We need a high-precision XY positioning stage for our wafer inspection machines, about 40 a year. It sweeps a 200 mm SEMI M1 wafer, or a sample up to 0.5 kg, under fixed optics. I need 500 x 500 mm of travel at 2 m/s, repeating within 0.2 µm. At the wafer I need 5 mm of focus, ±0.25° of tip and tilt and ±3° of turn. It runs round the clock, with a full-speed sweep about every five seconds. Some customers will take the wafer head off and bolt on their own fixture, up to 25 kg, with six M6 on a 270 mm circle.

The floor shakes, and there's room for 1.5 x 1.2 m and 1.1 tonnes. The handler passes wafers over anywhere between 1,050 and 1,150 mm above the floor, on a blade 2 mm thick. You get clean air at 7 bar, house vacuum, and 72 V and 24 V from our motion cabinet next to it. The stop function has to follow IEC 60204-1. If power or air fails at full speed, nothing may break and the wafer has to stay held. Our field technicians must be able to change a motor or the wafer support with hand tools, without taking the big moving parts off.

I'd like parts and labour under €70,000 a stage. A machine shop with a welding bay will make it. They won't pay for moulds or dies at this volume, and they have one fitter who can do fine hand work, so keep that to the few surfaces that really need it.

The designer's answer:

A repeat of 0.2 µm rules out anything that sticks before it slides. That means air bearings, motors without contact and scales read close to the load. The heaviest case is a 25 kg fixture. The plates of a carriage come to about 12 kg, so 37 kg moves in X. The wafer head should weigh about 11 kg, which makes 23 kg for normal work.

**Keeping the weight off the beam**

The obvious layout hangs the carriage on a beam that spans the Y axis. With an aluminium beam 160 x 74 mm, supported 802 mm apart, 37 kg at mid-span gives 363 × 802³ / (48 × 69,000 × 1.32 × 10⁶) = 0.043 mm of sag. That is four times an air gap of 0.01 mm, and it changes along the travel. A ceramic beam would sag less, but the price aim rules it out.

So the carriage stands on the granite itself and the beam only steers it. A grade 00 surface plate, 1,100 x 1,000 x 170 mm, bought lapped and drilled, is both frame and bearing way, and the fitter never has to make a large flat surface. Floor, two side plates and table close a box round the beam. Four carbon pads, 80 x 40 mm, run on the granite. Two vacuum pockets pull the carriage down with about 2 × 88 × 48 mm² × 0.07 MPa = 590 N. With the weight, that is 950 N on 12,800 mm² of pad, or 0.07 MPa from a 0.55 MPa supply. Four more pads in the side plates run on the beam's flanks.

**Two motors, one guide**

A ball screw with 20 mm lead would turn at 6,000 rpm for 2 m/s, and its nut rubs. I take ironless linear motors, 87 N continuous and 298 N peak.

One Y motor in the middle would be cheaper. But 37 kg standing 250 mm off centre at 8 m/s² twists the guide with 74 N m. Over guide pads 122 mm apart that is 607 N a station, and a 56 x 19 mm pad at full supply pressure over its whole face gives only 585 N. So each end of the beam gets its own motor and scale, and the difference between the motors holds the beam square.

Guiding both ends fails too. Between guides 859 mm apart, aluminium outgrows granite by 17 × 10⁻⁶ × 859 = 0.015 mm per degree, which is more than the air gap. Only the left end is guided, by a shoe and keeper round a rail, and the right end floats free. An upright spring-steel leaf, 0.8 mm thick with 1.5 mm free, joins shoe and beam. At the 0.25° yaw stops it bends to 193,000 × 0.8 × 0.00436 / (2 × 1.5) = 224 MPa, which hard 301 strip takes easily. The left motor sits on a block that straddles the shoe and is dowelled to the beam, so in Y the leaf only carries the shoe's own inertia, in a stop too.

The X motor lies in a recess in the beam. Its coil is 180 mm long and travels 252 mm each way, so it needs 684 mm of magnets; the track has 690.

**Five millimetres of focus without friction**

A piezo stack stretches about 0.1 %, so 5 mm would need a stack 5 m long. Wedges on rolling guides bring friction back. I use three voice coils at 85 mm radius, a square air bearing for the lift and a flat four-tongued leaf for tip and tilt. About 5.3 kg moves, or 52 N. Magnetic springs in the coils carry 45 N, so the coils hold only 7 N of their 75.

The hard case is sweeping. The tilting mass sits about 37 mm above the leaf, so 4.8 kg × 13 m/s² × 0.037 m = 2.3 N m, against at least 3.2 N m continuous. A rotary air bearing with two arc-shaped coils gives the turn.

For loading, the chuck sinks 5 mm past three fixed pins, which then stand 3 mm proud. The 2 mm blade fits underneath, and no extra lifter is needed.

**What the shop makes**

At 40 a year, 6061 plates milled from stock suit almost everything. Beam flanks, guide rail and vacuum lands are ground and anodised, and hand lapping is kept to those faces, the pads, one shim, the table and the chuck. The risers under the Y magnets are steel bar, nickel plated. Trays and boxes are laser-cut and bent. The drum and gimbal ring are turned. The carriage shell has slanted, blended corners and would need a mould, so it is printed in PA12. The stand is welded S235 tube. Pads, module bearings, motors, encoders and isolators are bought.

The 700 kg of stage puts 175 kg on each of four isolators rated at 250 kg, and the moving mass adds about 20 kg at the worst corner with the fixture on. The granite rests between padded stops.

Leads and tubes run side by side in two rolling bands. The tighter loop has 50 mm radius, 8.4 times a 6 mm lead, where chain cable asks for 7.5.

**Closing it up and opening it again**

The carriage is closed round the beam, and the rear side plate is set over a 0.02 mm foil before it is screwed. The gantry is then slung on to the granite and the keeper closed round the rail. Risers, magnets and Y coils follow. The lower part of the wafer head goes on as a unit, then turn table, drum, chuck and shell. For service the Y coils slide out along their tracks, the right one once the bridge plate that carries the leads is unbolted and lifted. Screws from above would put the X coil's fastening under the 11 kg wafer head, a big moving part too, so the coil hangs on a bar with three screws at its front. With the shell lifted off, a 200 mm key reaches them 161 mm in from the table's front edge, through notches in the side plate. Their 7 mm heads pass through the 10 mm between magnets and table, and bar and coil slide out to the right once the air tube and the vacuum tube that cross there are pulled from their push-in fittings. Three screws free the chuck, and their uneven spacing lets it go back only one way.

**When the power goes**

Relays short the motor windings, which I estimate slows an axis from 2 to 1.6 m/s. X then brings 37 × 1.6² / 2 = 47 J to a 50 J shock absorber. At 1.65 m/s that would be too much, so the slowing has to be calculated from the windings, or X given a larger absorber. In Y the absorber nearer the carriage takes about 54 J of its 70. If a relay failed as well, up to 74 J would arrive in X and 85 J in Y, more than the absorbers are rated for. That stays open: each motor needs a second shorting relay, or the stops larger absorbers.

The X stop has a weak spot. Over 10 mm of stroke, 47 J means at least 4.7 kN through the yaw leaf, or 309 MPa across its row of holes, and the guide pads will touch the rail. Leaf clamps and pads need inspection after such a stop, and their strength has to be worked out before release. Since nothing may break, a power cut alone must never drive the axes into the stops. So a capacitor buffer comes with each stage, to go in the cabinet. Its power-fail contact makes the controller brake at once, and it keeps the 72 V and 24 V up and the relays off the windings for the 0.5 s that the stop's timer allows. Three motors drawing 15 A at 72 V all that time would take 3 × 15 × 72 × 0.5 = 1,620 J, and 9.6 A at 24 V another 115 J, so the buffer has to give 2 kJ. Shorted windings and absorbers are left for a failed controller or buffer.

When air fails, a 2 l reservoir giving up 1.5 bar supplies 3 l, about 3 s at an estimated 60 l/min. Braking from full speed takes less than 0.3 s.

**Against the brief**

- Travel 500 x 500 mm: met, with 2 mm of overtravel at each end.
- 2 m/s: met for force with the wafer head. At worst a Y motor drives about 30 kg, and its 298 N reach 2 m/s in 0.2 m of the 0.25 m to mid-travel. Whether 72 V still drives that force at full speed has to be checked against the windings' data. With 25 kg, X only touches it at mid-travel. Y misses it with the carriage at a beam end: the nearer motor drives about 41 kg at 7.2 m/s² and reaches 1.9 m/s.
- A sweep every five seconds: met for the motors' heat with the wafer head. Two bursts of 0.154 s at 298 N average out to 87 N over 3.6 s in X. In Y, 30 kg at 8 m/s² take 240 N, which for 0.5 s in every 5 s averages 76 N. With 25 kg it needs 5.8 s in X and 6.2 s in Y. Round the clock, one every five seconds makes 6.3 million sweeps a year, and the bending life of the bands' leads is still to be confirmed with their makers.
- Repeat within 0.2 µm: to be tested. The read heads resolve 1 nm, but the granite sways on its isolators after each reversal, and that settling decides it, together with heat: 250 mm of stainless steel scale grow 0.004 mm per degree, so the temperature must be held or corrected for.
- Focus 5 mm, tip and tilt ±0.25°, turn ±3°: met, with the stops beyond, 9.6 mm apart in lift, at 0.55° and at about 4°.
- 200 mm wafer and 0.5 kg sample: met for size and load: the chuck is 254 mm across, and the sample's 5 N is little beside the coils' 75 N. A sample smaller than the porous face lets air in beside it, so its hold is to be tested.
- 25 kg fixture on six M6: met for load and bolts, missed for the speed and sweep rate above. For those, all three motors need at least 350 N peak and 110 N continuous, with longer coils and, in X, a longer magnet track and bumper blocks moved out of the longer coil's way: 41 kg × 8 m/s² is 328 N, and two bursts of 0.25 s in 5 s average out to 104 N. How the longer X coil, its plug and the stops share the beam's length has still to be worked out. The model that follows doesn't have these motors, and that holds up its release.
- Shaking floor: isolators fitted, effect to be tested.
- Floor space: met, under 1.3 m over the isolators' lead loops by 1.07 m.
- Mass: met at an estimated 900 kg.
- Handover: met, wafer at 1,093 mm with 3 mm under it.
- Supplies: met, with air regulated to 5.5 bar and motors on 72 V.
- Stop to IEC 60204-1: laid out as category 1, to be tested.
- Power or air failure: to be tested, braking on the buffer and the X stop first. Without current the chuck also sinks, with up to 7 N, until the wafer meets the pins, and that needs a test too. A latching valve keeps the wafer's vacuum on without current, and a check valve holds it for a time if the house vacuum drops.
- Service with hand tools: met by the layout for all three motors and the chuck, with beam, carriage and wafer head left in place. To be timed on the first stage.
- €70,000: not costed; quotes and labour hours have to be added up first. The bought surface plate, aluminium beam, bought bearings and absence of moulds serve it.

design.py (build123d, millimetres) builds the pieces and their assembly, and ends with product, the parts list, where each made piece names the folder of its shop programs. Its other words: bodies: what moves as one, the first standing still; joins: how the copies of a body hold; joints: a tree, each at 0 in the pose drawn; stops: copies that meet at the end of a range; cables: drawn only; order: each copy with the way it comes from, and how far; show: about six seconds of the product at work; flexes: a piece that bends as the hinge; carries: the load of its use; yearly: how many are made in a year; spec: the ratings, loads, sizes and flows of such a product; turn: leaves its place by turning; drives: what moves each axis; tools: tool points with their payload; tolerances: datums, sizes and fits that matter, by piece. Part 1 of 5:

FILE: design.py
"""Planar XY air-bearing stage, H-bridge layout, 500 x 500 travel, with a lift, tip, tilt and turn wafer module."""
import math
from functools import cache

from build123d import *


# Heights are above the granite's top. Y sizes of beam and carriage pieces count from the beam's middle.
UP, DOWN, RIGHT, LEFT, BACK, FRONT = (0, 0, 1), (0, 0, -1), (1, 0, 0), (-1, 0, 0), (0, 1, 0), (0, -1, 0)
BOTH = (-1, 1)
PITCH = {2.5: 0.45, 3: 0.5, 4: 0.7, 5: 0.8, 6: 1, 8: 1.25, 10: 1.5, 12: 1.75, 14: 2, 16: 2}  # ISO 261 coarse
CLEARANCE = {2.5: 2.9, 3: 3.4, 4: 4.5, 5: 5.5, 6: 6.6, 8: 9}  # ISO 273 medium
HEAD = {2.5: 4.5, 3: 5.5, 4: 7, 5: 8.5, 6: 10, 8: 13}  # ISO 4762
COUNTERBORE = {2.5: 5.2, 3: 6.5, 4: 8, 5: 9.5, 6: 11, 8: 14.5}
KEY = {2.5: 2, 3: 2.5, 4: 3, 5: 4, 6: 5, 8: 6}
SUNK = {  # depths of the counterbores
    "isolator": 9, "guide": 6, "track": 5, "bumper": 20, "end bolt": 10.5, "end screw": 9.5, "keeper": 5.2, "striker": 5, "read head": 3.5,
    "mount": 4.2, "X bumper": 5.5, "bridge": 6, "tower": 4.2, "floor": 7.5, "table": 7, "X coil": 6, "shell": 2.5, "base": 6.5,
    "module": 4.5, "lift head": 6, "turn head": 4, "turn table": 4.2, "chuck": 4.3}
LEAD_IN, EDGE = 0.5, 1
DOWEL, BASE_DOWEL, DOWEL_L, TIGHT, SLIP = 4, 6, 12, -0.02, 0.02
DOWEL_DEPTH, SLOT_PLAY = DOWEL_L / 2 + 0.5, 1  # the second hole of a dowel pair is a slot this much longer
PILOT, PILOT_PLAY = 1, 0.05  # depth and play of a recess that locates a piece
GRINDING = 0.15  # stock on each ground face
COUNTERSINK = 9.4  # ISO 10642 M4

# Axes
BEAM_Y, CARRIAGE_X = -30, -5
STROKE = 252  # each way: 500 of travel and 2 of overtravel at each end
YAW, TILT, TURN = 0.25, 0.25, 3  # each way
FOCUS, LOADING = (-1.5, 3.5), -5  # the lift's working travel, and where the wafer pins stand 3 above the chuck
LIFT = (LOADING - 0.3, FOCUS[1] + 0.8)  # its stops; tip and tilt together raise the rim by 0.7
LIMIT_MAGNET = (10, 4, 0.6)
LIMIT_AT = STROKE - 1 + LIMIT_MAGNET[0] / 2  # its edge trips the sensor between the end of travel and the shock absorber
AIR_GAP = 0.01  # at 550 kPa

# Granite
GRANITE_W, GRANITE_D, GRANITE_T, GRANITE_X = 1100, 1000, 170, 15
GRANITE_TOP = 850  # above the floor
INSERT = {5: (10, 16), 8: (16, 24)}  # thread: outside, length
INSERT_SUNK, INSERT_BOND, BOND = 0.3, 0.5, 0.1
GRANITE_DOWEL = (6, 16)  # bonded in a master jig; they locate the guide rail and both risers
FACE_INSERT_PITCH, FACE_INSERT_Z = 470, -31

# Stand and isolators
CORNER_INSET = 118
CORNER_X, CORNER_Y = GRANITE_W / 2 - CORNER_INSET, GRANITE_D / 2 - CORNER_INSET
ISO_PLATE, ISO_PLATE_T, ISO_PLATE_HOLE = 306, 16, 141
ISO_H, ISO_LEFT, ISO_RIGHT, ISO_HALF_D, ISO_STEP = 159, -97, 131, 118, 48
ISO_TOP_SCREWS = [(70 * a, 70 * b) for a in BOTH for b in BOTH]
ISO_BASE_W, ISO_BASE_D, ISO_BASE_T, ISO_BASE_CORNER = 236, 276, 12, 18
ISO_BOLTS = [(x, 128 * b) for x in (-85, 0, 85) for b in BOTH]
ISO_TOP = -GRANITE_T - ISO_PLATE_T
HEAD_PLATE_TOP, HEAD_PLATE_T = ISO_TOP - ISO_H - ISO_BASE_T, 20
STOP_AT, STOP_W, STOP_H, STOP_T = 61, 70, 75, 26
STOP_FOOT_W, STOP_FOOT_D, STOP_FOOT_T, STOP_PAD_T = 118, 30, 14, 3
STOP_SCREWS = [(x, -19) for x in (-50, 0, 50)]
LEG, LEG_WALL, LEG_R = 120, 5, 10
FOOT_H, FOOT_PLATE, FOOT_PLATE_T, FOOT_NUT = 55, 140, 20, (16, 24, 14.8)
LEG_TOP, LEG_BOTTOM = HEAD_PLATE_TOP - HEAD_PLATE_T, FOOT_H + FOOT_PLATE_T - GRANITE_TOP
RAIL_W, RAIL_H, RAIL_WALL, RAIL_R, VENT = 60, 80, 5, 10, 6.5
RAIL_Z = (LEG_TOP - 55, LEG_BOTTOM + 70)
RAIL_SCREWS, RAIL_EARTH = (-200, -110), 20  # tapped in each rail's top: box, regulator, reservoir, transport locks and earth leads
RAIL_HOLES = (*RAIL_SCREWS, RAIL_EARTH)
LUG_T, LUG_L, LUG_AXIS, LUG_ANGLES = 0.8, 15, 2.25, (30, 90, 150)  # on the rail: to the right riser, the left riser and the box
TANK_D, TANK_L, TANK_OFF, TANK_Z, TANK_PORT = 100, 290, 65, 56, 15  # the air reservoir
TANK_SCREWS = (RAIL_SCREWS[0], RAIL_EARTH)

# Connector box
SHEET = 1.5
BOX_W, BOX_H, BOX_D, BOX_X, BOX_FRONT = 210, 120, 63, -130, -398
BOX_Z = RAIL_Z[0] + RAIL_H / 2
BOARD_T = 1.6
INTERFACE_W, INTERFACE_H, INTERFACE_Z, INTERFACE_OFF = 190, 100, 60, 12
BOX_SPACER = 50
COVER_Y = INTERFACE_OFF + BOARD_T + BOX_SPACER
INTERFACE_CORNERS, INTERFACE_MIDDLE = [(89 * a, 44 * b) for a in BOTH for b in BOTH], [(-15, -44), (-15, 28)]
INTERFACE_HOLES = INTERFACE_CORNERS + INTERFACE_MIDDLE
CONTROLLER_POWER, CONTROLLER_SUPPLY = [(x, 10) for x in (-60, -30, 0)], (30, 10)  # Y1, Y2, X; 24 V and stop chain
STAGE_POWER, STAGE_SWITCHES = [(x, -10) for x, _ in CONTROLLER_POWER], (30, -10)
CONTROLLER_SIGNAL = [(x, -28) for x in (-40, 14, 62)]  # trunk, module's read heads, module's coils
STAGE_SIGNAL = [(x, -40) for x, _ in CONTROLLER_SIGNAL]
TERMINAL, SUPPLY_PLUG = (22, 12, 24), (25, 8, 22)
SIGNAL_PLUG, MODULE_PLUG, COIL_PLUG, SWITCH_PLUG, LEAD_PLUG, POWER_PLUG = (33, 9, 16), (41, 9, 16), (40, 8, 14), (17, 8, 14), (14, 5, 9), (9, 8, 14)

# Risers and motors
RISER_IN, RISER_W, RISER_H, RISER_L, ARCH_L, ARCH_H = 448, 56, 78, 920, 430, 36
RISER_X, RISER_OUT = RISER_IN + RISER_W / 2, RISER_IN + RISER_W
RISER_BOLTS, RISER_SEAT = [(-4, y * b) for y in (250, 375) for b in BOTH], 44
RISER_DOWELS = [(-4, 312 * b) for b in BOTH]
RISER_EARTH, EARTH_BORE = (-12, 203), (20, 8)  # screw under the arch; x and diameter of the lead's way through the granite
TRACK_W, TRACK_H, TRACK_WALL, SPINE, POLE = 68, 28, 6.5, 13, 30
TILE_T, TILE_W, TILE_L = 3.5, 49, 26
Y_TRACK_L, X_TRACK_L, TRACK_PITCH, TRACK_HOLE = 840, 690, 35, (19, 7)  # the hole from the track's end and from its open edge
TRACK_DOWELS = (0, 280)  # the round hole is in the middle, so that pitch errors and heat spread to both ends; the other is a slot
TRACK_CLEARANCE, TRACK_POSITION = 4.8, 0.2  # ISO 273 coarse for M4, and the zone that the threads under it keep to
COIL_L, BLADE_T, BLADE_W, COIL_HEAD, COIL_GAP = 180, 6.4, 54, 12, 2
COIL_SCREWS = (-75, -25, 25, 75)
MOTOR_PLUG_L = 16
COIL_OFF = TRACK_W + COIL_GAP + COIL_HEAD / 2  # from the track's back to the coil's screws
COIL_TOP = TRACK_H / 2 + 5
SCALE_L, SCALE_W, SCALE_T, RIDE = 540, 8, 0.2, 0.8
READ_L, READ_W, READ_H, READ_BACK, READ_SCREWS = 36, 18.5, 16, 13.5, (-12, 12)
READ_SET = 0.5  # each way in its slots, to set the ride height
GUIDE_IN, GUIDE_W, GUIDE_H, GUIDE_L = 422, 15, 44, 720
GUIDE_X, GUIDE_SCREWS = -GUIDE_IN - GUIDE_W / 2, [128 * k - 320 for k in range(6)]
GUIDE_DOWELS = [256 * b for b in BOTH]
BUMPER_Y, BUMPER_W, BUMPER_L, BUMPER_H, BUMPER_NOSE = 439, 36, 50, 34, 11
SHOCK_X, SHOCK_Z, BUMPER_SCREW_Z, BUMPER_SCREWS = 408, 57, 70, (-9, 9)
Y_SHOCK, X_SHOCK = (14, 72, 25), (14, 53, 15)  # thread, body, rod
Y_SHOCK_NUT = (17, 5)  # flats, height; the absorber's own slim nut, which the X tray's end passes
LOCK_HOLES = (9, 21)  # on each bumper block, from the riser
LOCK_T, LOCK_STEM, LOCK_BAR, LOCK_Z, LOCK_STOW = 2, 20, 14, 90, 50  # the Y transport locks
LOCK_PINS = [(140 * a, -74) for a in BOTH]  # the X transport lock

# Beam
BEAM_END, BEAM_W, BEAM_BOTTOM, BEAM_TOP, BEAM_WALL = 392, 160, 22, 96, 12
RECESS_HALF, RECESS_Z = BEAM_W / 2 - BEAM_WALL, BEAM_TOP - TRACK_H
BEAM_POCKETS, BEAM_POCKET = [(138 * k - 256, 30 * b) for k in range(5) for b in BOTH], (130, 52, 38)
FLEX_GAP, FLEX_L, FLEX_H, FLEX_Z, FLEX_ROOM, LEAF_T = 1.2, 40, 32, 40, 120, 0.8
BUFFER_D, BUFFER_L, BUFFER_Y = 8, 7, 70  # the yaw stops
BUFFER_GAP = (BUFFER_Y + BUFFER_D / 2) * math.tan(math.radians(YAW))
JAW_L, JAW_W, JAW_GRIP, JAW_PLATE_T = 19.25, 46, 9, 3  # 1.5 of the leaf stay free between the jaws
JAW_AT = JAW_L - JAW_GRIP / 2
JAW_SCREWS, JAW_DOWEL_L, JAW_DOWEL_IN = [(JAW_AT, FLEX_Z + 9 * b) for b in BOTH], 8, 4.5
FLEX_SCREWS = [(-y, FLEX_Z + 9 * b) for y in (22, 38) for b in BOTH]
SHOE_BOLTS, SHOE_DOWELS = [(-y, FLEX_Z) for y in (12, 25)], [(-23, FLEX_Z + 11 * b) for b in BOTH]
END_BOLTS, END_DOWELS = [(58 * b, 36) for b in BOTH], [(25 * b, 36) for b in BOTH]
END_SCREWS = [((RECESS_HALF + BEAM_WALL / 2) * b, 84) for b in BOTH]
COIL_BLOCK_DOWELS = [(y, 91) for y, _ in END_SCREWS]  # they take the left Y stop into the beam
ARM_X, ARM_T, ARM_FOOT, ARM_TOP, ARM_SCREWS = 386, 9, 14, 36, (50, 72)
X_BUMPER_X, X_BUMPER_Y, X_BUMPER, X_SHOCK_Z, X_BUMPER_SCREWS = 381, 31, (18, 40, 27), 83, (-13, 13)
X_SHOCK_ROOM = 16  # its tail lies in a hole of the beam's end piece

# Beam ends: u counts outward from the beam's end
PAD_T, PAD_PROUD, PAD_R, PAD_EDGE = 4, 0.5, 4, 0.3
PAD_GROOVE, PAD_LAND = (3, 0.5), 6  # width and depth of the feed grooves behind a pad, and the land at their ends
END_T, END_HALF, END_TOP = GUIDE_IN - BEAM_END - PAD_PROUD, 92, RISER_H + COIL_TOP
SHOE_TOP, SHOE_GAP = 66, 1  # the left coil block passes over the shoe
SHOE_NECK, PRONG_Z, PRONG_R = 83, 45.5, 5.5  # its two prongs reach down beside the shoe's neck, behind the strikers
ELBOW_ROOM, TUBE_HOLE = (32, 41), 5.5  # in the coil block, for the vacuum elbow and its tube
KEEPER_U, SHIM_T = GUIDE_IN + GUIDE_W + PAD_PROUD - BEAM_END, 0.5
LEDGE_U, LEDGE_Z = KEEPER_U - SHIM_T, (46, 60)
KEEPER_T, KEEPER_BORE, KEEPER_SCREWS = 10, 7, [(y * b, 53) for y in (22, 60) for b in BOTH]
GUIDE_PAD, GUIDE_GROOVES, GUIDE_PAD_Y, GUIDE_PAD_Z = (56, 19), (-4.5, 4.5), 61, 33.5
STUD_U, STUD_Y, AIR_Z, FEED_Z, PORT_U = 9, 77, 51, GUIDE_PAD_Z + GUIDE_GROOVES[1], 36
LIFT_PAD, BALL_Z, BALL_R, STUD_TOP = (40, 50, 13), 11, 5, 33
PRELOAD_HALF, PRELOAD_LAND, PRELOAD_BOSS = STUD_Y - LIFT_PAD[1] / 2 - 0.3, 4, 16
PRELOAD_SCREWS, PRELOAD_FEED, PRELOAD_PORT_Z = (-33, 33), 45, 75
PRELOAD_RING, PRELOAD_RING_SEAT = (6, 1.5), (9.2, 1.15)
READ_U = RISER_IN - BEAM_END - SCALE_T - RIDE - READ_BACK
COIL_U = RISER_OUT - COIL_OFF - BEAM_END
MOUNT_T, MOUNT_W, MOUNT_SCREWS = 7, 42, [(11, y * b) for y in (20, 58) for b in BOTH]
STRIKER, STRIKER_Z = (28, 12, 38), 47
STRIKER_SCREWS = [(8.5 * a, z) for a in BOTH for z in (4.5, 13)]
O_RING, O_RING_SEAT = (5, 1.5), (8.2, 1.15)

# Bands and what carries them
LANE, THIN, SQUEEZE = 6, 4, 0.4  # the diameters of the leads, and how much a clamp squeezes them
Y_BAND, X_BAND = (*[LANE] * 7, THIN, LANE), (*[LANE] * 5, THIN, THIN, LANE, THIN, THIN, THIN)  # from the blue tube at each band's edge
Y_BAND_X, X_BAND_Y = 536, 215
CLAMP_L, CLAMP_W, CLAMP_H, CLAMP_SLOT, CLAMP_SCREWS = 78, 16, 12, 57, (-33, 33)
BAND_Z = 138  # where each band lies in its moving clamp
Y_TRAY_W, Y_TRAY_H, Y_TRAY_Y, TRAY_END = 56, 20, (-400, 150), 15
X_TRAY_W, X_TRAY_H, X_TRAY_L, X_TRAY_CLAMP = 88, 18, 792, 120
SIDE_CLAMP = (91, -70)  # y, z on the granite's right face
BRIDGE_FOOT, BRIDGE_Z, BRIDGE_T = (421, 434, 38, END_HALF), 109, 7
BRIDGE_FRONT, BRIDGE_RELIEF = -20, 6  # the shell passes the relief when a shock absorber is pressed home
BRIDGE_TOP, BRIDGE_OUT, BRIDGE_STEP, BRIDGE_REAR = BRIDGE_Z + BRIDGE_T, 576, (470, 22), X_BAND_Y + 44
BRIDGE_SCREWS, BRIDGE_SLOT = [(428, y) for y in (46, 62, 86)], (431, 136, 12, 68)
TOWER_X, TOWER, TOWER_WALL = 492, (68, 88, 68), 10
TOWER_SCREWS = [(24 * a, 36 * b) for a in BOTH for b in BOTH]
ROOF_L, ROOF_T = 148, 3
SADDLE_Y, SADDLE_L, CHEEK_T, CHEEK_TOP, CHEEK_SCREWS = 44, 40, 2, 174, (-13, 13)
JUNCTION_AT, JUNCTION, SPACER_H = (466, 118), (52, 88), 6
JUNCTION_HOLES = [(21 * a, 39 * b) for a in BOTH for b in BOTH]
JUNCTION_TRUNK, JUNCTION_HEADS = (14, 0), [(-13, y) for y in (-22, 0, 22)]
MANIFOLD, MANIFOLD_AXIS, MANIFOLD_SCREWS, MANIFOLD_OUTLETS = (44, 14, 16), 9, (-16, 16), (-6, 6)
BRIDGE_MANIFOLDS = [(513, 118), (531, 118)]  # air, vacuum
PORT_DEPTH = 4  # of the push-in ports

# Carriage
BOX_HALF, FLOOR_HALF_D, FLOOR_TOP, SIDE_OUT, TABLE_Z, TABLE_T = 116, 160, 19, 106, 106, 18
SIDE_IN, TABLE_TOP = BEAM_W / 2 + PAD_PROUD, TABLE_Z + TABLE_T
JOINT_Y, FLOOR_SCREWS, TABLE_SCREWS, FLOOR_DOWEL, TABLE_DOWEL = 94, (14, 40, 108), (14, 46, 84), 90, 65
CARRIAGE_PAD, CARRIAGE_GROOVES, PAD_X, FLOOR_PAD_Y = (80, 40), (-12, 0, 12), 72, 115
SIDE_PAD_Z = 73  # near the Y motors' height, which keeps their moment on the beam small
SIDE_FEED_Z, SIDE_PORT_Z = SIDE_PAD_Z + CARRIAGE_GROOVES[0], 55
LIP, LIP_GAP = 5.5, 0.4  # the side plates' lips rest on the beam before the X coil's blade meets its magnets
VACUUM, VACUUM_Y, VACUUM_LAND = (88, 48), 130, 5
CABLE_NOTCH = (92, 97)  # x, z from which the side plates' top corners are cut away
SIDE_MANIFOLDS = [(-30, 86), (-30, 34)]  # air, vacuum: x, z on the rear plate
X_READ_Y, X_COIL_Y = RECESS_HALF - SCALE_T - RIDE - READ_BACK, COIL_OFF - RECESS_HALF
BRACKET_HALF, BRACKET_Y, RIB_Y, RIB_Z, READ_SEAT = 90, (14, 66), (18, X_READ_Y + READ_BACK - READ_W), 74, 92
BAR_Y, BAR_Z, BAR_SCREWS, BAR_NOTCH = (2, 14), 101, (-55, 0, 55), 9  # the X coil's bar, and the notches through which a key reaches its screws
BRACKET_SCREWS, BRACKET_DOWELS = [(x, 31) for x in (-80, -30, 30, 80)], [(55 * a, 31) for a in BOTH]
COUPLER, COUPLER_AT = (8, 24, 9), (104, 124)  # under the table, behind the cable notch
SHELL_PLAN = [(108, -170), (163, -102), (163, 20), (109, 168)]  # the right half, front to rear
SHELL_R, SHELL_WALL, SHELL_Z, SKIRT_HALF = (30, 12, 60, 25), 3, (3, 73, 176), 128
SHELL_NOTCH, SKIRT_NOTCH = (102, 107), 90
SKIRT_RELIEFS = [(-104, 15), (146, ARM_TOP + 2)]  # y, z: they clear lift pads and tray arms when a shock absorber is pressed home
SHELL_REAR_NOTCH = (64, 166)  # half width and top of the bands' way in
SHELL_SCREWS, SHELL_BOSS = (-75, -5), 7
BAND_BRACKET_X, BAND_BRACKET_W, BAND_BRACKET_T, BAND_BRACKET_SCREWS = -25, 40, 10, (-11, 11)

# Wafer module
DRUM_R, DRUM_TOP, DRUM_WALL, SHOULDER_R, DRUM_MOUTH = 153, 232, 7, 21, 131
DRUM_SCREW_ANGLES = (45, 135, 225, 315)
DRUM_NOTCH, DRUM_NOTCH_W, DRUM_NOTCH_TOP = 80, 36, 160  # angle, width, top; open below, so that the drum lifts off over the leads
BASE_T, BASE_BOLT_R, BASE_DOWELS = 12, 135, [(110 * a, -40) for a in BOTH]
BASE_R, BASE_TOP = DRUM_R - DRUM_WALL - 0.05, TABLE_TOP + BASE_T
COIL_ANGLES, COIL_R = (270, 30, 150), 85
CUP_D, CUP_H, BOBBIN, FLANGE, CUP_SCREWS = 50, 36, (34, 40), (44, 10), (-12, 12)
LIFT_HOUSING, LIFT_PILOT, HOUSING_Z, LIFT_PORT_Z = 80, 78, (-8, 32), 7  # heights from the base's top
RAM, RAM_Z, RAM_NECK, RAM_TOP, RAM_BORE = 52, (-6, 36), 60, 43, 7
LIFT_SCREWS, LIFT_DOWEL = [(33 * a, 33 * b) for a in BOTH for b in BOTH], (35, -25)
TILT_Z, TILT_T, TILT_R, TILT_FLAT, TILT_WINDOW = 187, 10, 112, 108, (72, 40)
LEAF_Z, TONGUE_W, LEAF_PAD = TILT_Z - 4 - LEAF_T, 10, (11, 24, 12)  # a tongue is clamped between these radii on a pad this wide
LEAF_SCREW_R, LEAF_DOWEL_R, LEAF_DOWEL, LEAF_DOWEL_IN = 20.5, 14, (3, 6), 4.5
RING, RING_T, RING_SCREW_R, RING_SCREWS = (64, 84), 8, 37, (-6, 6)
TILT_STOP_D, TILT_STOP_AT, TILT_STOP_GAP = 6, 18, 0.2  # they meet the ram at 0.55 degrees
TILT_TOP = TILT_Z + TILT_T
POST, POST_R, POST_SCREWS = (16, 56, 85), 127, (-7, 7)
FORK_R, FORK_W, FORK_T, POST_NOTCH = 103, 12, 7, (24, 15.5)
TURN_PIN, TURN_PIN_AT = (5, 22), (0, -123)  # it swings 4 degrees each way in the front post's notch
SMALL_READ, LIFT_SCALE = (9, 22, 14), (8, 24, 1.2)
ROTARY_D, ROTARY_H, ROTOR_D, ROTARY_SCREW_R, ROTOR_SCREW_R = 100, 24, 90, 44, 30
ROTARY_VENT = 4.5  # lets the rotary bearing's spent air out from under its rotor
ARC_R, ARC_HALF, ARC_H, ARC_ANGLES, ARC_SCREWS = 90, 19, 22, (0, 180), (-7, 7)
TURN_Z, TURN_T, TURN_R, SEAT_H, SEAT_R = 228, 8, 129, 1.5, 108
SEAT_ANGLES = (35, 145, 270)  # uneven, so that the chuck goes on one way only
TURN_READ_R, PORT_R = 58, 72
CHUCK_R, CHUCK_TOP = 127, 245
FACE_D, FACE_T = 194, 3  # porous, and of aluminium like the chuck; a 200 mm SEMI M1 wafer seals on the land round it
PIN_D, PIN_R, PIN_ANGLE, PIN_Z, PIN_THREAD = 4, 56, 90, (TABLE_TOP + 3, CHUCK_TOP + LOADING + 3), 16  # the wafer pins
PIN_SLOT, PIN_LAND = (14, 6), 2.5  # for 4 degrees of turn each way
GROOVE, GROOVE_RINGS = (4.5, 0.5), (30, PORT_R, 88)  # they spread the vacuum under the face
VALVE_AT, VALVE, VALVE_SCREWS, VALVE_PORTS = (66, 88), (12, 34, 16), (-13, 13), (-5, 5)
CHUCK_Z = TURN_Z + TURN_T + SEAT_H
BOARD_Y, MODULE_BOARD = 91, (100, 62)
MODULE_HOLES = [(45 * a, 26 * b) for a in BOTH for b in BOTH]
MODULE_SIGNAL, MODULE_POWER = (-10, 24), (20, 6)
MODULE_COILS = [(x, -26) for x in (-32, -16, 0, 16, 32)]  # the arc coils, three lift coils, the valve
MODULE_HEADS = [(x, -17) for x in (-24, -8, 8, 24)]


# Places and cutters

def facing(way, points):
    """Places at the points, with their +z along way."""
    across = RIGHT if way[0] == 0 else BACK
    return [Location(Plane(origin=p, x_dir=across, z_dir=way)) for p in points]


def at_height(z, points, way=UP):
    return facing(way, [(x, y, z) for x, y in points])


def polar(r, angle):
    return r * math.cos(math.radians(angle)), r * math.sin(math.radians(angle))


def circle_of(r, count, start=0):
    return [polar(r, start + 360 * k / count) for k in range(count)]


def within(frames, places):
    return [frame * place for frame in frames for place in places]


def block(x0, x1, y0, y1, z0, z1, mode=Mode.ADD):
    with Locations(((x0 + x1) / 2, (y0 + y1) / 2, (z0 + z1) / 2)):
        Box(abs(x1 - x0), abs(y1 - y0), abs(z1 - z0), mode=mode)


def post(d, z0, z1, at=(0, 0), mode=Mode.ADD):
    with Locations((*at, (z0 + z1) / 2)):
        Cylinder(d / 2, abs(z1 - z0), mode=mode)


def cut(places, cutter):
    with Locations(*places):
        add(cutter, mode=Mode.SUBTRACT)


def turned(*outline):
    """A solid of revolution about z from its (radius, z) corners."""
    with BuildPart() as part:
        with BuildSketch(Plane.XZ):
            with BuildLine():
                Polyline(*outline, close=True)
            make_face()
        revolve(axis=Axis.Z)
    return part.part


def point_of(d):
    """Length of a 118 degree drill point."""
    return d / 2 / math.tan(math.radians(59))


def tap_drill(d, pitch=None):
    return round(d - (pitch or PITCH[d]), 1) if d != 2.5 else 2.05


def through(d, depth):
    return turned((0, 0), (d / 2, 0), (d / 2, -depth), (0, -depth))


def drilled(d, depth):
    return turned((0, 0), (d / 2, 0), (d / 2, -depth), (0, -depth - point_of(d)))


def tapped(d, thread, depth=None):
    core, depth = tap_drill(d), depth or thread + 2.5 * PITCH[d]
    return turned((0, 0), (d / 2, 0), (d / 2, -thread), (core / 2, -thread), (core / 2, -depth), (0, -depth - point_of(core)))


def counterbored(d, seat, depth, clearance=None):
    wide, narrow = COUNTERBORE[d] / 2, (clearance or CLEARANCE[d]) / 2
    return turned((0, 0), (wide, 0), (wide, -seat), (narrow, -seat), (narrow, -depth), (0, -depth))


def countersunk(depth):
    """For an M4 countersunk screw."""
    return turned((0, 0), (COUNTERSINK / 2, 0), (CLEARANCE[4] / 2, (CLEARANCE[4] - COUNTERSINK) / 2), (CLEARANCE[4] / 2, -depth), (0, -depth))


def led_in(d, depth):
    return turned((0, 0), (d / 2 + LEAD_IN, 0), (d / 2, -LEAD_IN), (d / 2, -depth), (0, -depth))


def dowel_hole(fit, d=DOWEL, depth=DOWEL_DEPTH):
    """Reamed, with a lead-in; the pilot drill goes 1.5 deeper."""
    r, pilot = (d + fit) / 2, d - 0.15
    return turned((0, 0), (r + LEAD_IN, 0), (r, -LEAD_IN), (r, -depth), (pilot / 2, -depth), (pilot / 2, -depth - 1.5), (0, -depth - 1.5 - point_of(pilot)))


def slot(length, width, depth):
    with BuildPart() as part:
        with BuildSketch():
            SlotOverall(length, width)
        extrude(amount=-depth)
    return part.part


def dowel_slot(d=DOWEL):
    """Along x, with a lead-in."""
    with BuildPart() as part:
        with BuildSketch():
            SlotOverall(d + SLOT_PLAY + 2 * LEAD_IN, d + SLIP + 2 * LEAD_IN)
        extrude(amount=-LEAD_IN, taper=45)
        add(slot(d + SLOT_PLAY, d + SLIP, DOWEL_DEPTH))
    return part.part


def cut_dowel_pair(places, d=DOWEL, turn=0):
    """A reamed hole, and a slot toward it that takes up the error in the dowels' pitch."""
    cut(places[:1], dowel_hole(SLIP, d))
    cut([places[1] * Rot(0, 0, turn)], dowel_slot(d))


def pocket(length, width, radius, depth):
    with BuildPart() as part:
        with BuildSketch():
            RectangleRounded(length, width, radius)
        extrude(amount=-depth)
    return part.part


def pad_seat(length, width, grooves):
    """Pocket for a carbon pad, with a lead-in. The pad is bonded over its whole back but for the narrow grooves that feed it,
    and then lapped in its plate."""
    floor = PAD_T - PAD_PROUD + BOND
    with BuildPart() as part:
        with BuildSketch():
            RectangleRounded(length + BOND + 2 * LEAD_IN, width + BOND + 2 * LEAD_IN, PAD_R + LEAD_IN)
        extrude(amount=-LEAD_IN, taper=45)
        add(pocket(length + BOND, width + BOND, PAD_R, floor))
        with BuildSketch(Plane.XY.offset(-floor)):
            with Locations(*[(0, y) for y in grooves]):
                SlotOverall(length - 2 * PAD_LAND, PAD_GROOVE[0])
            Rectangle(PAD_GROOVE[0], grooves[-1] - grooves[0])
        extrude(amount=-PAD_GROOVE[1])
    return part.part


def channel(width, height, t):
    """Section of a bent U, its floor on y = 0, inside radius t."""
    with BuildSketch() as section:
        RectangleRounded(width, 4 * height, 2 * t, align=(Align.CENTER, Align.MIN))
        with Locations((0, t)):
            RectangleRounded(width - 2 * t, 4 * height, t, align=(Align.CENTER, Align.MIN), mode=Mode.SUBTRACT)
        Rectangle(2 * width, height, align=(Align.CENTER, Align.MIN), mode=Mode.INTERSECT)
    return section.sketch


def clipped(length, width, corner):
    with BuildSketch() as outline:
        Rectangle(length, width)
        chamfer(outline.vertices(), corner)
    return outline.sketch


def shell_plan(inset=0):
    """The carriage seen from above: a square front with slanted corners, tapering round the drum at the rear."""
    with BuildSketch() as plan:
        Polygon(*SHELL_PLAN, *[(-x, y) for x, y in SHELL_PLAN[::-1]], align=None)
        for (_, y), radius in zip(SHELL_PLAN, SHELL_R):
            fillet([v for v in plan.vertices() if abs(v.Y - y) < 0.01 and any(abs(abs(v.X) - x) < 0.01 for x, _ in SHELL_PLAN)], radius)
        if inset:
            offset(amount=-inset)
    return plan.sketch


def sector(r0, r1, half):
    with BuildSketch() as shape:
        Circle(r1)
        Circle(r0, mode=Mode.SUBTRACT)
        Polygon((0, 0), polar(2 * r1, -half), polar(2 * r1, half), align=None, mode=Mode.INTERSECT)
    return shape.sketch


def track_screws(length):
    count = math.ceil(length / TRACK_PITCH)
    return [TRACK_PITCH * (k - (count - 1) / 2) for k in range(count)]


def lanes(middle, sizes):
    """Where the leads of a band lie, side by side."""
    return [middle - sum(sizes) / 2 + sum(sizes[:k]) + d / 2 for k, d in enumerate(sizes)]


GRANITE_RIGHT = GRANITE_X + GRANITE_W / 2
RISER_FRAMES = [Pos(-RISER_X, 0) * Rot(0, 0, 180), Pos(RISER_X, 0)]
LARGE_INSERTS = within(RISER_FRAMES, at_height(0, RISER_BOLTS)) + [
    place for b in BOTH for place in facing((0, b, 0), [(GRANITE_X + k * FACE_INSERT_PITCH, b * GRANITE_D / 2, FACE_INSERT_Z) for k in (-1, 0, 1)])]
EARTH_BORES = [((RISER_X + EARTH_BORE[0]) * a, -RISER_EARTH[1]) for a in BOTH]
GRANITE_DOWELS = at_height(0, [(GUIDE_X, y) for y in GUIDE_DOWELS]) + within(RISER_FRAMES, at_height(0, RISER_DOWELS))
Y_TRAY_SCREWS = [(Y_BAND_X, Y_TRAY_Y[0] + TRAY_END), (Y_BAND_X, Y_TRAY_Y[1] - TRAY_END)]
SMALL_INSERTS = at_height(0, [(GUIDE_X, y) for y in GUIDE_SCREWS] + Y_TRAY_SCREWS) + facing(RIGHT, [(GRANITE_RIGHT, SIDE_CLAMP[0] + y, SIDE_CLAMP[1]) for y in CLAMP_SCREWS])
STOP_FRAMES = [Pos(STOP_AT, -CORNER_INSET), Pos(CORNER_INSET, -STOP_AT) * Rot(0, 0, 90)]  # on an isolator plate, at the granite's two faces
JOINT_FLOOR = [(x * a, JOINT_Y * b) for b in BOTH for x in FLOOR_SCREWS for a in BOTH]
JOINT_TABLE = [(x * a, JOINT_Y * b) for x in TABLE_SCREWS for a in BOTH for b in BOTH]
FLOOR_DOWELS, TABLE_DOWELS = ([(x * a, -JOINT_Y) for a in BOTH] for x in (FLOOR_DOWEL, TABLE_DOWEL))  # in the front side plate only
JOINT_AIR = [(PAD_X * a, JOINT_Y * b) for a in BOTH for b in BOTH]
BASE_BOLTS = circle_of(BASE_BOLT_R, 6)
COIL_FRAMES = [Rot(0, 0, angle) for angle in COIL_ANGLES]
ARC_FRAMES = [Rot(0, 0, angle) for angle in ARC_ANGLES]
VALVE_POINTS = [(VALVE_AT[0], VALVE_AT[1] + y) for y in VALVE_SCREWS]
CUP_POINTS = [(COIL_R, y) for y in CUP_SCREWS]
ARC_POINTS = [polar(ARC_R, angle) for angle in ARC_SCREWS]
ROTARY_POINTS, ROTOR_POINTS, SEATS = circle_of(ROTARY_SCREW_R, 4, 45), circle_of(ROTOR_SCREW_R, 4, 45), [polar(SEAT_R, angle) for angle in SEAT_ANGLES]
TURN_READ_POINTS = [(x, -TURN_READ_R) for x in POST_SCREWS]
RAM_SCREWS, RAM_DOWELS, BOSS_SCREWS, BOSS_DOWELS = (circle_of(r, 2, start) for start in (0, 90) for r in (LEAF_SCREW_R, LEAF_DOWEL_R))
RING_POINTS = [point for a in BOTH for y in RING_SCREWS for point in ((RING_SCREW_R * a, y), (y, RING_SCREW_R * a))]
PIN_POINTS = circle_of(PIN_R, 3, PIN_ANGLE)
PIN_FRAMES = [Rot(0, 0, 120 * k + PIN_ANGLE - 90) * Pos(0, PIN_R) for k in range(3)]  # x along the turn
TABLE_REAR, TABLE_SIDE = SHELL_PLAN[3][1] - SHELL_BOSS, SHELL_PLAN[1][0] - SHELL_BOSS
TABLE_MID = TABLE_Z + TABLE_T / 2
LIFT_PORT = facing(BACK, [(0, LIFT_HOUSING / 2, LIFT_PORT_Z)])
ROTARY_PORT = [Rot(0, 0, 60) * place for place in facing(BACK, [(0, ROTARY_D / 2, ROTARY_H / 2 + 2)])]
RADIAL = [Rot(0, 0, angle) * Pos(DRUM_R, 0, TABLE_TOP + BASE_T / 2) * Rot(0, 90, 0) for angle in DRUM_SCREW_ANGLES]


# Stand

def make_leg():
    with BuildPart() as leg:
        with BuildSketch():
            RectangleRounded(LEG, LEG, LEG_R)
            RectangleRounded(LEG - 2 * LEG_WALL, LEG - 2 * LEG_WALL, LEG_R - LEG_WALL, mode=Mode.SUBTRACT)
        extrude(amount=LEG_TOP - LEG_BOTTOM)
        cut(facing(BACK, [(0, LEG / 2, LEG_R + LEG_WALL)]), through(VENT, LEG_WALL))  # vent for welding
    return leg.part


def frame_rail(length):
    with BuildPart() as rail:
        with BuildSketch(Plane.YZ):
            RectangleRounded(RAIL_W, RAIL_H, RAIL_R)
            RectangleRounded(RAIL_W - 2 * RAIL_WALL, RAIL_H - 2 * RAIL_WALL, RAIL_R - RAIL_WALL, mode=Mode.SUBTRACT)
        extrude(amount=length / 2, both=True)
        cut(at_height(RAIL_H / 2, [(x, 0) for x in RAIL_HOLES]), through(5, RAIL_WALL))  # M5; they also vent the tube
    return rail.part


def make_long_rail():
    return frame_rail(2 * CORNER_X - LEG)


def make_short_rail():
    return frame_rail(2 * CORNER_Y - LEG)


def make_head_plate():
    with BuildPart() as plate:
        extrude(clipped(ISO_BASE_W, ISO_BASE_D + 8, ISO_BASE_CORNER), amount=-HEAD_PLATE_T)
        cut(at_height(0, ISO_BOLTS), through(8, HEAD_PLATE_T))
    return plate.part


def make_foot_plate():
    with BuildPart() as plate:
        with BuildSketch():
            RectangleRounded(FOOT_PLATE, FOOT_PLATE, LEG_R)
            Circle(8, mode=Mode.SUBTRACT)  # M16
        extrude(amount=-FOOT_PLATE_T)
    return plate.part


def make_levelling_foot():
    with BuildPart() as foot:
        add(turned((0, 0), (50, 0), (50, 8), (20, 20), (8, 20), (8, 89), (7, 90), (0, 90)))
        with BuildSketch(Plane.XY.offset(20)):
            RegularPolygon(12, 6, major_radius=False)
        extrude(amount=9)
    return foot.part


def make_isolator_base():
    with BuildPart() as base:
        extrude(clipped(ISO_BASE_W, ISO_BASE_D, ISO_BASE_CORNER), amount=ISO_BASE_T)
        cut(at_height(ISO_BASE_T, ISO_BOLTS), through(CLEARANCE[8], ISO_BASE_T))
        block(5, 85, -ISO_HALF_D + 14, -60, ISO_BASE_T, ISO_BASE_T + ISO_STEP - 4)  # levelling valve
    return base.part


def make_isolator():
    # a bought unit
    with BuildPart() as body:
        block(ISO_LEFT, ISO_RIGHT, -ISO_HALF_D, ISO_HALF_D, 0, ISO_H)
        block(-8, ISO_RIGHT, -ISO_HALF_D, -55, 0, ISO_STEP, Mode.SUBTRACT)
        block(95, ISO_RIGHT, -55, ISO_HALF_D, 0, ISO_STEP, Mode.SUBTRACT)
        block(ISO_RIGHT, ISO_RIGHT + 16, -ISO_HALF_D, -40, 112, ISO_H - 4)  # height sensor
        block(ISO_LEFT, ISO_LEFT + 12, -18, ISO_HALF_D - 20, 22, ISO_H - 25, Mode.SUBTRACT)
        cut(facing(FRONT, [(4, -ISO_HALF_D, 90)]), pocket(30, 50, 8, 30))  # window of the transport lock
        cut(facing(LEFT, [(ISO_LEFT, -97, 68)]), pocket(14, 26, 6.5, 12))
        cut(facing(LEFT, [(ISO_LEFT, y, ISO_H / 2) for y in (-72, -52, -32)]), pocket(4, ISO_H + 10, 1, 3))
        with BuildSketch(Plane.XZ.offset(ISO_HALF_D)):
            with Locations((-22, 58)):
                RegularPolygon(15, 6)  # lock screw
        extrude(amount=9)
        block(104, 128, -100, -70, ISO_STEP - 30, ISO_STEP)  # plug block
        cut(at_height(ISO_H, ISO_TOP_SCREWS), through(8, 18))
    return body.part


def make_isolator_plate():
    with BuildPart() as plate:
        with BuildSketch():
            RectangleRounded(ISO_PLATE, ISO_PLATE, 3)
        extrude(amount=-ISO_PLATE_T)
        chamfer(plate.edges().group_by(Axis.Z)[-1], EDGE)
        cut(at_height(0, ISO_TOP_SCREWS), counterbored(8, SUNK["isolator"], ISO_PLATE_T))
        cut(within(STOP_FRAMES, at_height(0, STOP_SCREWS)), through(8, ISO_PLATE_T))
        corners = [(ISO_PLATE_HOLE * a, ISO_PLATE_HOLE * b) for a in BOTH for b in BOTH]
        cut(at_height(0, corners + [(30 - ISO_PLATE_HOLE, -ISO_PLATE_HOLE), (ISO_PLATE_HOLE, ISO_PLATE_HOLE - 30)]), through(8, ISO_PLATE_T))  # M8, for transport straps
    return plate.part


def make_stop_bracket():
    """Keeps the granite from sliding. The granite's face is y = 0."""
    with BuildPart() as bracket:
        block(-STOP_FOOT_W / 2, STOP_FOOT_W / 2, -STOP_PAD_T - STOP_FOOT_D, -STOP_PAD_T, 0, STOP_FOOT_T)
        block(-STOP_W / 2, STOP_W / 2, -STOP_PAD_T - STOP_T, -STOP_PAD_T, 0, STOP_H)
        cut(at_height(STOP_H, [(0, -30)]), pocket(28, 40, 8.5, STOP_H - STOP_FOOT_T))
        cut(at_height(STOP_FOOT_T, STOP_SCREWS), through(CLEARANCE[8], STOP_FOOT_T))
    return bracket.part


def make_stop_pad():
    with BuildPart() as pad:
        with BuildSketch():
            RectangleRounded(STOP_W, STOP_H - 3, 2)
        extrude(amount=STOP_PAD_T)
    return pad.part


def make_regulator():
    """Filter regulator with gauge and switches on its bracket; G1/4 inlet."""
    half = (RAIL_SCREWS[1] - RAIL_SCREWS[0]) / 2
    with BuildPart() as unit:
        block(-half - 10, half + 10, -12, 45, 0, 3)
        block(-half - 10, half + 10, 42, 45, -45, 0)
        block(-half, half, 45, 85, -42, -2)
        for x in (-22, 22):
            post(34, -115, -42, (x, 65))
        post(30, -2, 36, (22, 65))
        with Locations(*facing(BACK, [(22, 85, -22)])):
            Cylinder(20, 18, align=(Align.CENTER, Align.CENTER, Align.MIN))
        block(-37, -7, 50, 80, -2, 24)  # pressure and vacuum switches
        cut(at_height(3, [(-half, 0), (half, 0)]), through(CLEARANCE[5], 3))
        cut(facing(RIGHT, [(half, 65, -22)]), through(13.2, 12))
    return unit.part


TANK_FEET = [x - sum(TANK_SCREWS) / 2 for x in TANK_SCREWS]


def make_air_reservoir():
    """Lies beside its rail on two feet; the inlet with the check valve is at -x."""
    with BuildPart() as tank:
        with Locations(*facing(RIGHT, [(0, -TANK_OFF, TANK_Z)])):
            Cylinder(TANK_D / 2, TANK_L)
            fillet(tank.edges().filter_by(GeomType.CIRCLE), TANK_D / 4)
            Cylinder(8, TANK_L + 2 * TANK_PORT)
        for x in TANK_FEET:
            block(x - 10, x + 10, -TANK_OFF - 15, 12, 0, 3)
            block(x - 10, x + 10, -TANK_OFF - 15, -TANK_OFF + 15, 0, TANK_Z)
        cut(at_height(3, [(x, 0) for x in TANK_FEET]), through(CLEARANCE[5], 3))
    return tank.part


def make_lock_bracket():
    """With the gantry at its rear stop, the bar is screwed on a bumper block and the flange, y = 0, to the beam's end. It fits either side."""
    reach, height = BUMPER_Y - STROKE - END_HALF, LOCK_Z - RISER_H
    holes = [RISER_IN - x - BEAM_END - END_T / 2 for x in LOCK_HOLES]
    with BuildPart() as bracket:
        with BuildSketch(Plane(origin=(0, reach, 0), x_dir=BACK, z_dir=RIGHT)):
            add(channel(2 * reach, height + 7, LOCK_T))
            Rectangle(reach, 4 * height, align=(Align.MIN, Align.CENTER), mode=Mode.SUBTRACT)
        extrude(amount=LOCK_STEM / 2, both=True)
        with BuildSketch():
            with Locations((0, reach)):
                RectangleRounded(2 * holes[0] + 10, LOCK_BAR, 3)
        extrude(amount=LOCK_T)
        cut(at_height(LOCK_T, [(x * a, reach) for x in holes for a in BOTH]), through(CLEARANCE[3], LOCK_T))
        cut(facing(FRONT, [(0, 0, height)]) + at_height(LOCK_T, [(0, LOCK_STOW)]), through(CLEARANCE[5], LOCK_T))
    return bracket.part


# Connector box: x along the front wall, y into the box, z up from the rail

def on_interface(points, way):
    """Places on the interface board's front or rear face."""
    y = INTERFACE_OFF + (BOARD_T if way == BACK else 0)
    return facing(way, [(x, y, INTERFACE_Z + z) for x, z in points])


BOX_SCREWS = [(GRANITE_X + x - BOX_X, -CORNER_Y - BOX_FRONT) for x in RAIL_SCREWS]
BOX_WINDOWS = [(-15, 10, 120, 18), (12, -28, 146, 14)]  # x, z from the board's middle, width, height
BOX_SLOT, BOX_EARTH = (0, -24, 160, 44), (70, 35)
GLAND, GLAND_SLITS = (170, 54, 3), [(-15, STAGE_POWER[0][1], 106), (11, STAGE_SIGNAL[0][1], 126)]  # x, z, length


def make_box_panel():
    with BuildPart() as panel:
        with BuildSketch(Plane(origin=(-BOX_W / 2, 0, BOX_H / 2), x_dir=DOWN, z_dir=RIGHT)):
            add(channel(BOX_H, BOX_D, SHEET))
        extrude(amount=BOX_W)
        for x, z, width, height in BOX_WINDOWS:
            cut(facing(FRONT, [(x, 0, INTERFACE_Z + z)]), pocket(width, height, 2, SHEET))
        cut(facing(FRONT, [(x, 0, INTERFACE_Z + z) for x, z in INTERFACE_HOLES]), through(4.2, SHEET))
        cut(at_height(SHEET, BOX_SCREWS), through(CLEARANCE[5], SHEET))
        cut(at_height(BOX_H, BOX_SCREWS), through(8, SHEET))  # the driver reaches the screws below
        cut(at_height(BOX_H, [BOX_EARTH]), through(6.4, SHEET))  # clinch nut
    return panel.part


def make_box_cover():
    with BuildPart() as cover:
        with BuildSketch(Plane(origin=(0, COVER_Y + SHEET, 0), x_dir=LEFT, z_dir=UP)):
            add(channel(BOX_W + 1 + 2 * SHEET, COVER_Y + SHEET, SHEET))
        extrude(amount=BOX_H)
        rear = COVER_Y + SHEET
        cut(facing(BACK, [(x, rear, INTERFACE_Z + z) for x, z in INTERFACE_CORNERS]), through(CLEARANCE[3], SHEET))
        cut(facing(BACK, [(BOX_SLOT[0], rear, INTERFACE_Z + BOX_SLOT[1])]), pocket(*BOX_SLOT[2:], 8, SHEET))
    return cover.part


def make_box_gland():
    """Covers the slot's edges and holds the leads; its slits stretch to pass the plugs."""
    with BuildPart() as gland:
        with BuildSketch():
            RectangleRounded(*GLAND[:2], 4)
            for x, z, length in GLAND_SLITS:
                with Locations((x, z - BOX_SLOT[1])):
                    SlotOverall(length, LANE, mode=Mode.SUBTRACT)
        extrude(amount=GLAND[2])
    return gland.part


def make_earth_lug():
    with BuildPart() as lug:
        post(10, 0, LUG_T)
        block(0, LUG_L, -1.5, 1.5, 0, LUG_T)
        with Locations(*facing(LEFT, [(LUG_L, 0, LUG_AXIS + 0.05)])):
            Cylinder(LUG_AXIS, LUG_L / 2, align=(Align.CENTER, Align.CENTER, Align.MIN))
        post(5.3, 0, LUG_T, mode=Mode.SUBTRACT)
    return lug.part


def circuit_board(size, holes):
    with BuildPart() as board:
        with BuildSketch():
            RectangleRounded(*size, 2)
            with Locations(*holes):
                Circle(1.6, mode=Mode.SUBTRACT)
        extrude(amount=BOARD_T)
    return board.part


def make_interface_board():
    return circuit_board((INTERFACE_W, INTERFACE_H), INTERFACE_HOLES)


def make_junction_board():
    return circuit_board(JUNCTION, JUNCTION_HOLES)


def make_module_board():
    return circuit_board(MODULE_BOARD, MODULE_HOLES)


def make_plug(size, ways):
    """A keyed header with its plug in it."""
    length, width, height = size
    with BuildPart() as plug:
        block(-length / 2, length / 2, -width / 2, width / 2, 0, height)
        block(-length / 6, length / 6, width / 2, width / 2 + 0.8, height / 3, height - 1)  # key and latch
        step = length / (ways + 0.3)
        cut(at_height(height, [(step * (k - (ways - 1) / 2), 0) for k in range(ways)]), through(0.6 * step, 2))
    return plug.part


# Base

def make_granite():
    """Lapped and drilled by a granite works: no machine shop cuts stone."""
    with BuildPart() as slab:
        block(GRANITE_RIGHT - GRANITE_W, GRANITE_RIGHT, -GRANITE_D / 2, GRANITE_D / 2, -GRANITE_T, 0)
        chamfer(slab.edges(), 2)
        for d, places in ((8, LARGE_INSERTS), (5, SMALL_INSERTS)):
            cut(places, through(INSERT[d][0] + INSERT_BOND, INSERT[d][1] + INSERT_SUNK))
        cut(GRANITE_DOWELS, through(GRANITE_DOWEL[0] + 2 * BOND, GRANITE_DOWEL[1] - DOWEL_L / 2))
        cut(at_height(0, EARTH_BORES), through(EARTH_BORE[1], GRANITE_T))
    return slab.part


def make_insert(d):
    outside, length = INSERT[d]
    return turned((d / 2, -INSERT_SUNK), (outside / 2, -INSERT_SUNK), (outside / 2, LEAD_IN - length - INSERT_SUNK),
                  (outside / 2 - LEAD_IN, -length - INSERT_SUNK), (d / 2, -length - INSERT_SUNK))

def make_riser():
    """Its inner face is -x."""
    spine = RISER_W / 2 - SPINE / 2
    with BuildPart() as riser:
        block(-RISER_W / 2, RISER_W / 2, -RISER_L / 2, RISER_L / 2, 0, RISER_H)
        chamfer(riser.edges().filter_by(Axis.Z), EDGE)
        block(-RISER_W, RISER_W, -ARCH_L / 2, ARCH_L / 2, 0, ARCH_H, Mode.SUBTRACT)
        cut(at_height(RISER_H, RISER_BOLTS), counterbored(8, RISER_H - RISER_SEAT, RISER_H))
        cut_dowel_pair(at_height(0, RISER_DOWELS, DOWN), GRANITE_DOWEL[0], 90)
        cut(at_height(RISER_H, [(spine, y) for y in track_screws(Y_TRACK_L)]), tapped(4, 9))
        cut(at_height(RISER_H, [(spine, y) for y in TRACK_DOWELS]), dowel_hole(TIGHT))
        cut(facing(LEFT, [(-RISER_W / 2, BUMPER_Y * b + y, BUMPER_SCREW_Z) for b in BOTH for y in BUMPER_SCREWS]), tapped(5, 12))
        cut(at_height(ARCH_H, [(RISER_EARTH[0], RISER_EARTH[1] * b) for b in BOTH], DOWN), tapped(5, 9))
    return riser.part


def make_guide_rail(stock=0):
    """Its screws are tightened with its inner flank against a granite straightedge."""
    with BuildPart() as rail:
        half = GUIDE_W / 2 - AIR_GAP
        block(-half - stock, half + stock, -GUIDE_L / 2, GUIDE_L / 2, 0, GUIDE_H)
        chamfer(rail.edges().filter_by(Axis.Z), EDGE + stock)
        cut(at_height(GUIDE_H, [(0, y) for y in GUIDE_SCREWS]), counterbored(5, SUNK["guide"], GUIDE_H))
        cut_dowel_pair(at_height(0, [(0, y) for y in GUIDE_DOWELS], DOWN), GRANITE_DOWEL[0], 90)
    return rail.part


def make_magnet_track(length):
    """U channel along x with a row of magnets on each cheek, open toward +y."""
    poles = round(length / POLE)
    with BuildPart() as track:
        block(-length / 2, length / 2, 0, TRACK_W, 0, TRACK_H)
        block(-length, length, SPINE, TRACK_W, TRACK_WALL, TRACK_H - TRACK_WALL, Mode.SUBTRACT)
        rows = (TRACK_WALL + TILE_T / 2, TRACK_H - TRACK_WALL - TILE_T / 2)
        with Locations(*[(POLE * (k - (poles - 1) / 2), TRACK_W - 1 - TILE_W / 2, z) for k in range(poles) for z in rows]):
            Box(TILE_L, TILE_W, TILE_T)
        cut(at_height(TRACK_H, [(x, SPINE / 2) for x in track_screws(length)]), counterbored(4, SUNK["track"], TRACK_H, TRACK_CLEARANCE))
        cut(at_height(TRACK_H, [((length / 2 - TRACK_HOLE[0]) * a, TRACK_W - TRACK_HOLE[1]) for a in BOTH]), through(5, TRACK_WALL - 1))  # for handling
        cut_dowel_pair(at_height(0, [(x, SPINE / 2) for x in TRACK_DOWELS], DOWN))
    return track.part


def make_motor_coil():
    """The potted blade points to -y; the screws go in at z = 0."""
    middle = TRACK_H / 2 - COIL_TOP
    with BuildPart() as coil:
        block(-COIL_L / 2, COIL_L / 2, -COIL_HEAD / 2, COIL_HEAD / 2, -COIL_HEAD, 0)
        block(2 - COIL_L / 2, COIL_L / 2 - 2, -COIL_HEAD / 2 - BLADE_W, 0, middle - BLADE_T / 2, middle + BLADE_T / 2)
        cut(at_height(0, [(x, 0) for x in COIL_SCREWS]), through(4, 9.5))
    return coil.part


def make_motor_plug():
    """A keyed socket on a coil's end, x = 0, with its plug in it."""
    with BuildPart() as plug:
        block(0, MOTOR_PLUG_L, -COIL_HEAD / 2, COIL_HEAD / 2, -COIL_HEAD, 0)
        chamfer(plug.edges().filter_by(Axis.X), EDGE)
        cut(facing(RIGHT, [(MOTOR_PLUG_L, 0, -COIL_HEAD / 2)]), through(LANE, 2))
    return plug.part


NOTCH_Z = (CABLE_NOTCH[1] + TABLE_Z) / 2


def make_angled_plug():
    """The X coil's: its lead leaves at the top, toward the cable notch."""
    outlet = NOTCH_Z - RECESS_Z - COIL_TOP
    with BuildPart() as plug:
        block(0, COIL_HEAD, -COIL_HEAD / 2, COIL_HEAD / 2, -COIL_HEAD, outlet + 4)
        chamfer(plug.edges().filter_by(Axis.Y), EDGE)
        cut(facing(BACK, [(COIL_HEAD / 2, COIL_HEAD / 2, outlet)]), through(LANE, 2))
    return plug.part


def make_head_coupler():
    """Plug and socket in line; its self-adhesive foot is z = 0."""
    width, length, height = COUPLER
    with BuildPart() as coupler:
        block(-width / 2, width / 2, -length / 2, length / 2, -height, 0)
        chamfer(coupler.edges().filter_by(Axis.Y).group_by(Axis.Z)[0], EDGE)
        for b in BOTH:
            cut(facing((0, b, 0), [(0, length / 2 * b, -height / 2)]), through(THIN, 2))
    return coupler.part


def make_strip(length, width, t):
    with BuildPart() as strip:
        Box(length, width, t, align=(Align.CENTER, Align.CENTER, Align.MIN))
    return strip.part


def make_read_head():
    """It looks along +x and is screwed down at x = 0."""
    with BuildPart() as head:
        block(READ_BACK - READ_W, READ_BACK, -READ_L / 2, READ_L / 2, 0, READ_H)
        chamfer(head.edges().filter_by(Axis.Z), EDGE)
        cut(facing(RIGHT, [(READ_BACK, 0, READ_H / 2)]), pocket(12, 6, 1, 0.5))  # window
        for width, depth in ((COUNTERBORE[3], SUNK["read head"]), (CLEARANCE[3], READ_H)):
            cut(at_height(READ_H, [(0, y) for y in READ_SCREWS]), slot(width + 2 * READ_SET, width, depth))
    return head.part


def make_bumper_block():
    """Screwed to the riser at x = 0; the nose points to -x."""
    top, bottom, nose = RISER_H, RISER_H - BUMPER_H, -BUMPER_L
    with BuildPart() as bumper:
        with BuildSketch(Plane.XZ) as side:
            Polygon((0, top), (nose + 14, top), (nose, top - 16), (nose, bottom + 8), (nose + BUMPER_NOSE, bottom), (0, bottom), align=None)
            fillet(side.vertices().filter_by(lambda v: v.X < -1), 6)
        extrude(amount=BUMPER_W / 2, both=True)
        cut(facing(BACK, [(SHOCK_X - RISER_IN, BUMPER_W / 2, SHOCK_Z)]), through(Y_SHOCK[0], BUMPER_W))  # M14 x 1
        cut(facing(LEFT, [(nose, y, BUMPER_SCREW_Z) for y in BUMPER_SCREWS]), counterbored(5, SUNK["bumper"], BUMPER_L))
        cut(at_height(top, [(-x, 0) for x in LOCK_HOLES]), tapped(3, 10))  # for the transport lock
    return bumper.part


def make_shock_absorber(d, body, rod):
    """The cap's face is z = 0; the threaded body lies below it."""
    with BuildPart() as shock:
        add(turned((0, 0), (0.35 * d, 0), (0.4 * d, -LEAD_IN), (0.4 * d, -5), (1.5, -5), (1.5, -rod), (d / 2 - LEAD_IN, -rod),
                   (d / 2, -rod - LEAD_IN), (d / 2, LEAD_IN - rod - body), (d / 2 - LEAD_IN, -rod - body), (0, -rod - body)))
        block(-d / 2, d / 2, -0.6, 0.6, -rod - body, 2 - rod - body, Mode.SUBTRACT)
    return shock.part


def make_y_tray():
    length = Y_TRAY_Y[1] - Y_TRAY_Y[0]
    with BuildPart() as tray:
        extrude(Plane.YZ * channel(Y_TRAY_W, Y_TRAY_H, SHEET), amount=length / 2, both=True)
        cut(at_height(SHEET, [((length / 2 - TRAY_END) * a, 0) for a in BOTH]), through(CLEARANCE[5], SHEET))
    return tray.part


def make_band_clamp():
    with BuildPart() as clamp:
        with BuildSketch():
            RectangleRounded(CLAMP_L, CLAMP_W, 2)
        extrude(amount=CLAMP_H)
        block(-CLAMP_SLOT / 2, CLAMP_SLOT / 2, -CLAMP_W, CLAMP_W, 0, LANE - SQUEEZE, Mode.SUBTRACT)
        cut(at_height(CLAMP_H, [(x, 0) for x in CLAMP_SCREWS]), through(CLEARANCE[5], CLAMP_H))
    return clamp.part


# Beam

FLEX_SEAT, FLEX_ROOF = FLEX_L - BEAM_END, FLEX_Z + FLEX_H / 2 + 2
BUFFER_SEAT = BUFFER_L + BUFFER_GAP - BEAM_END
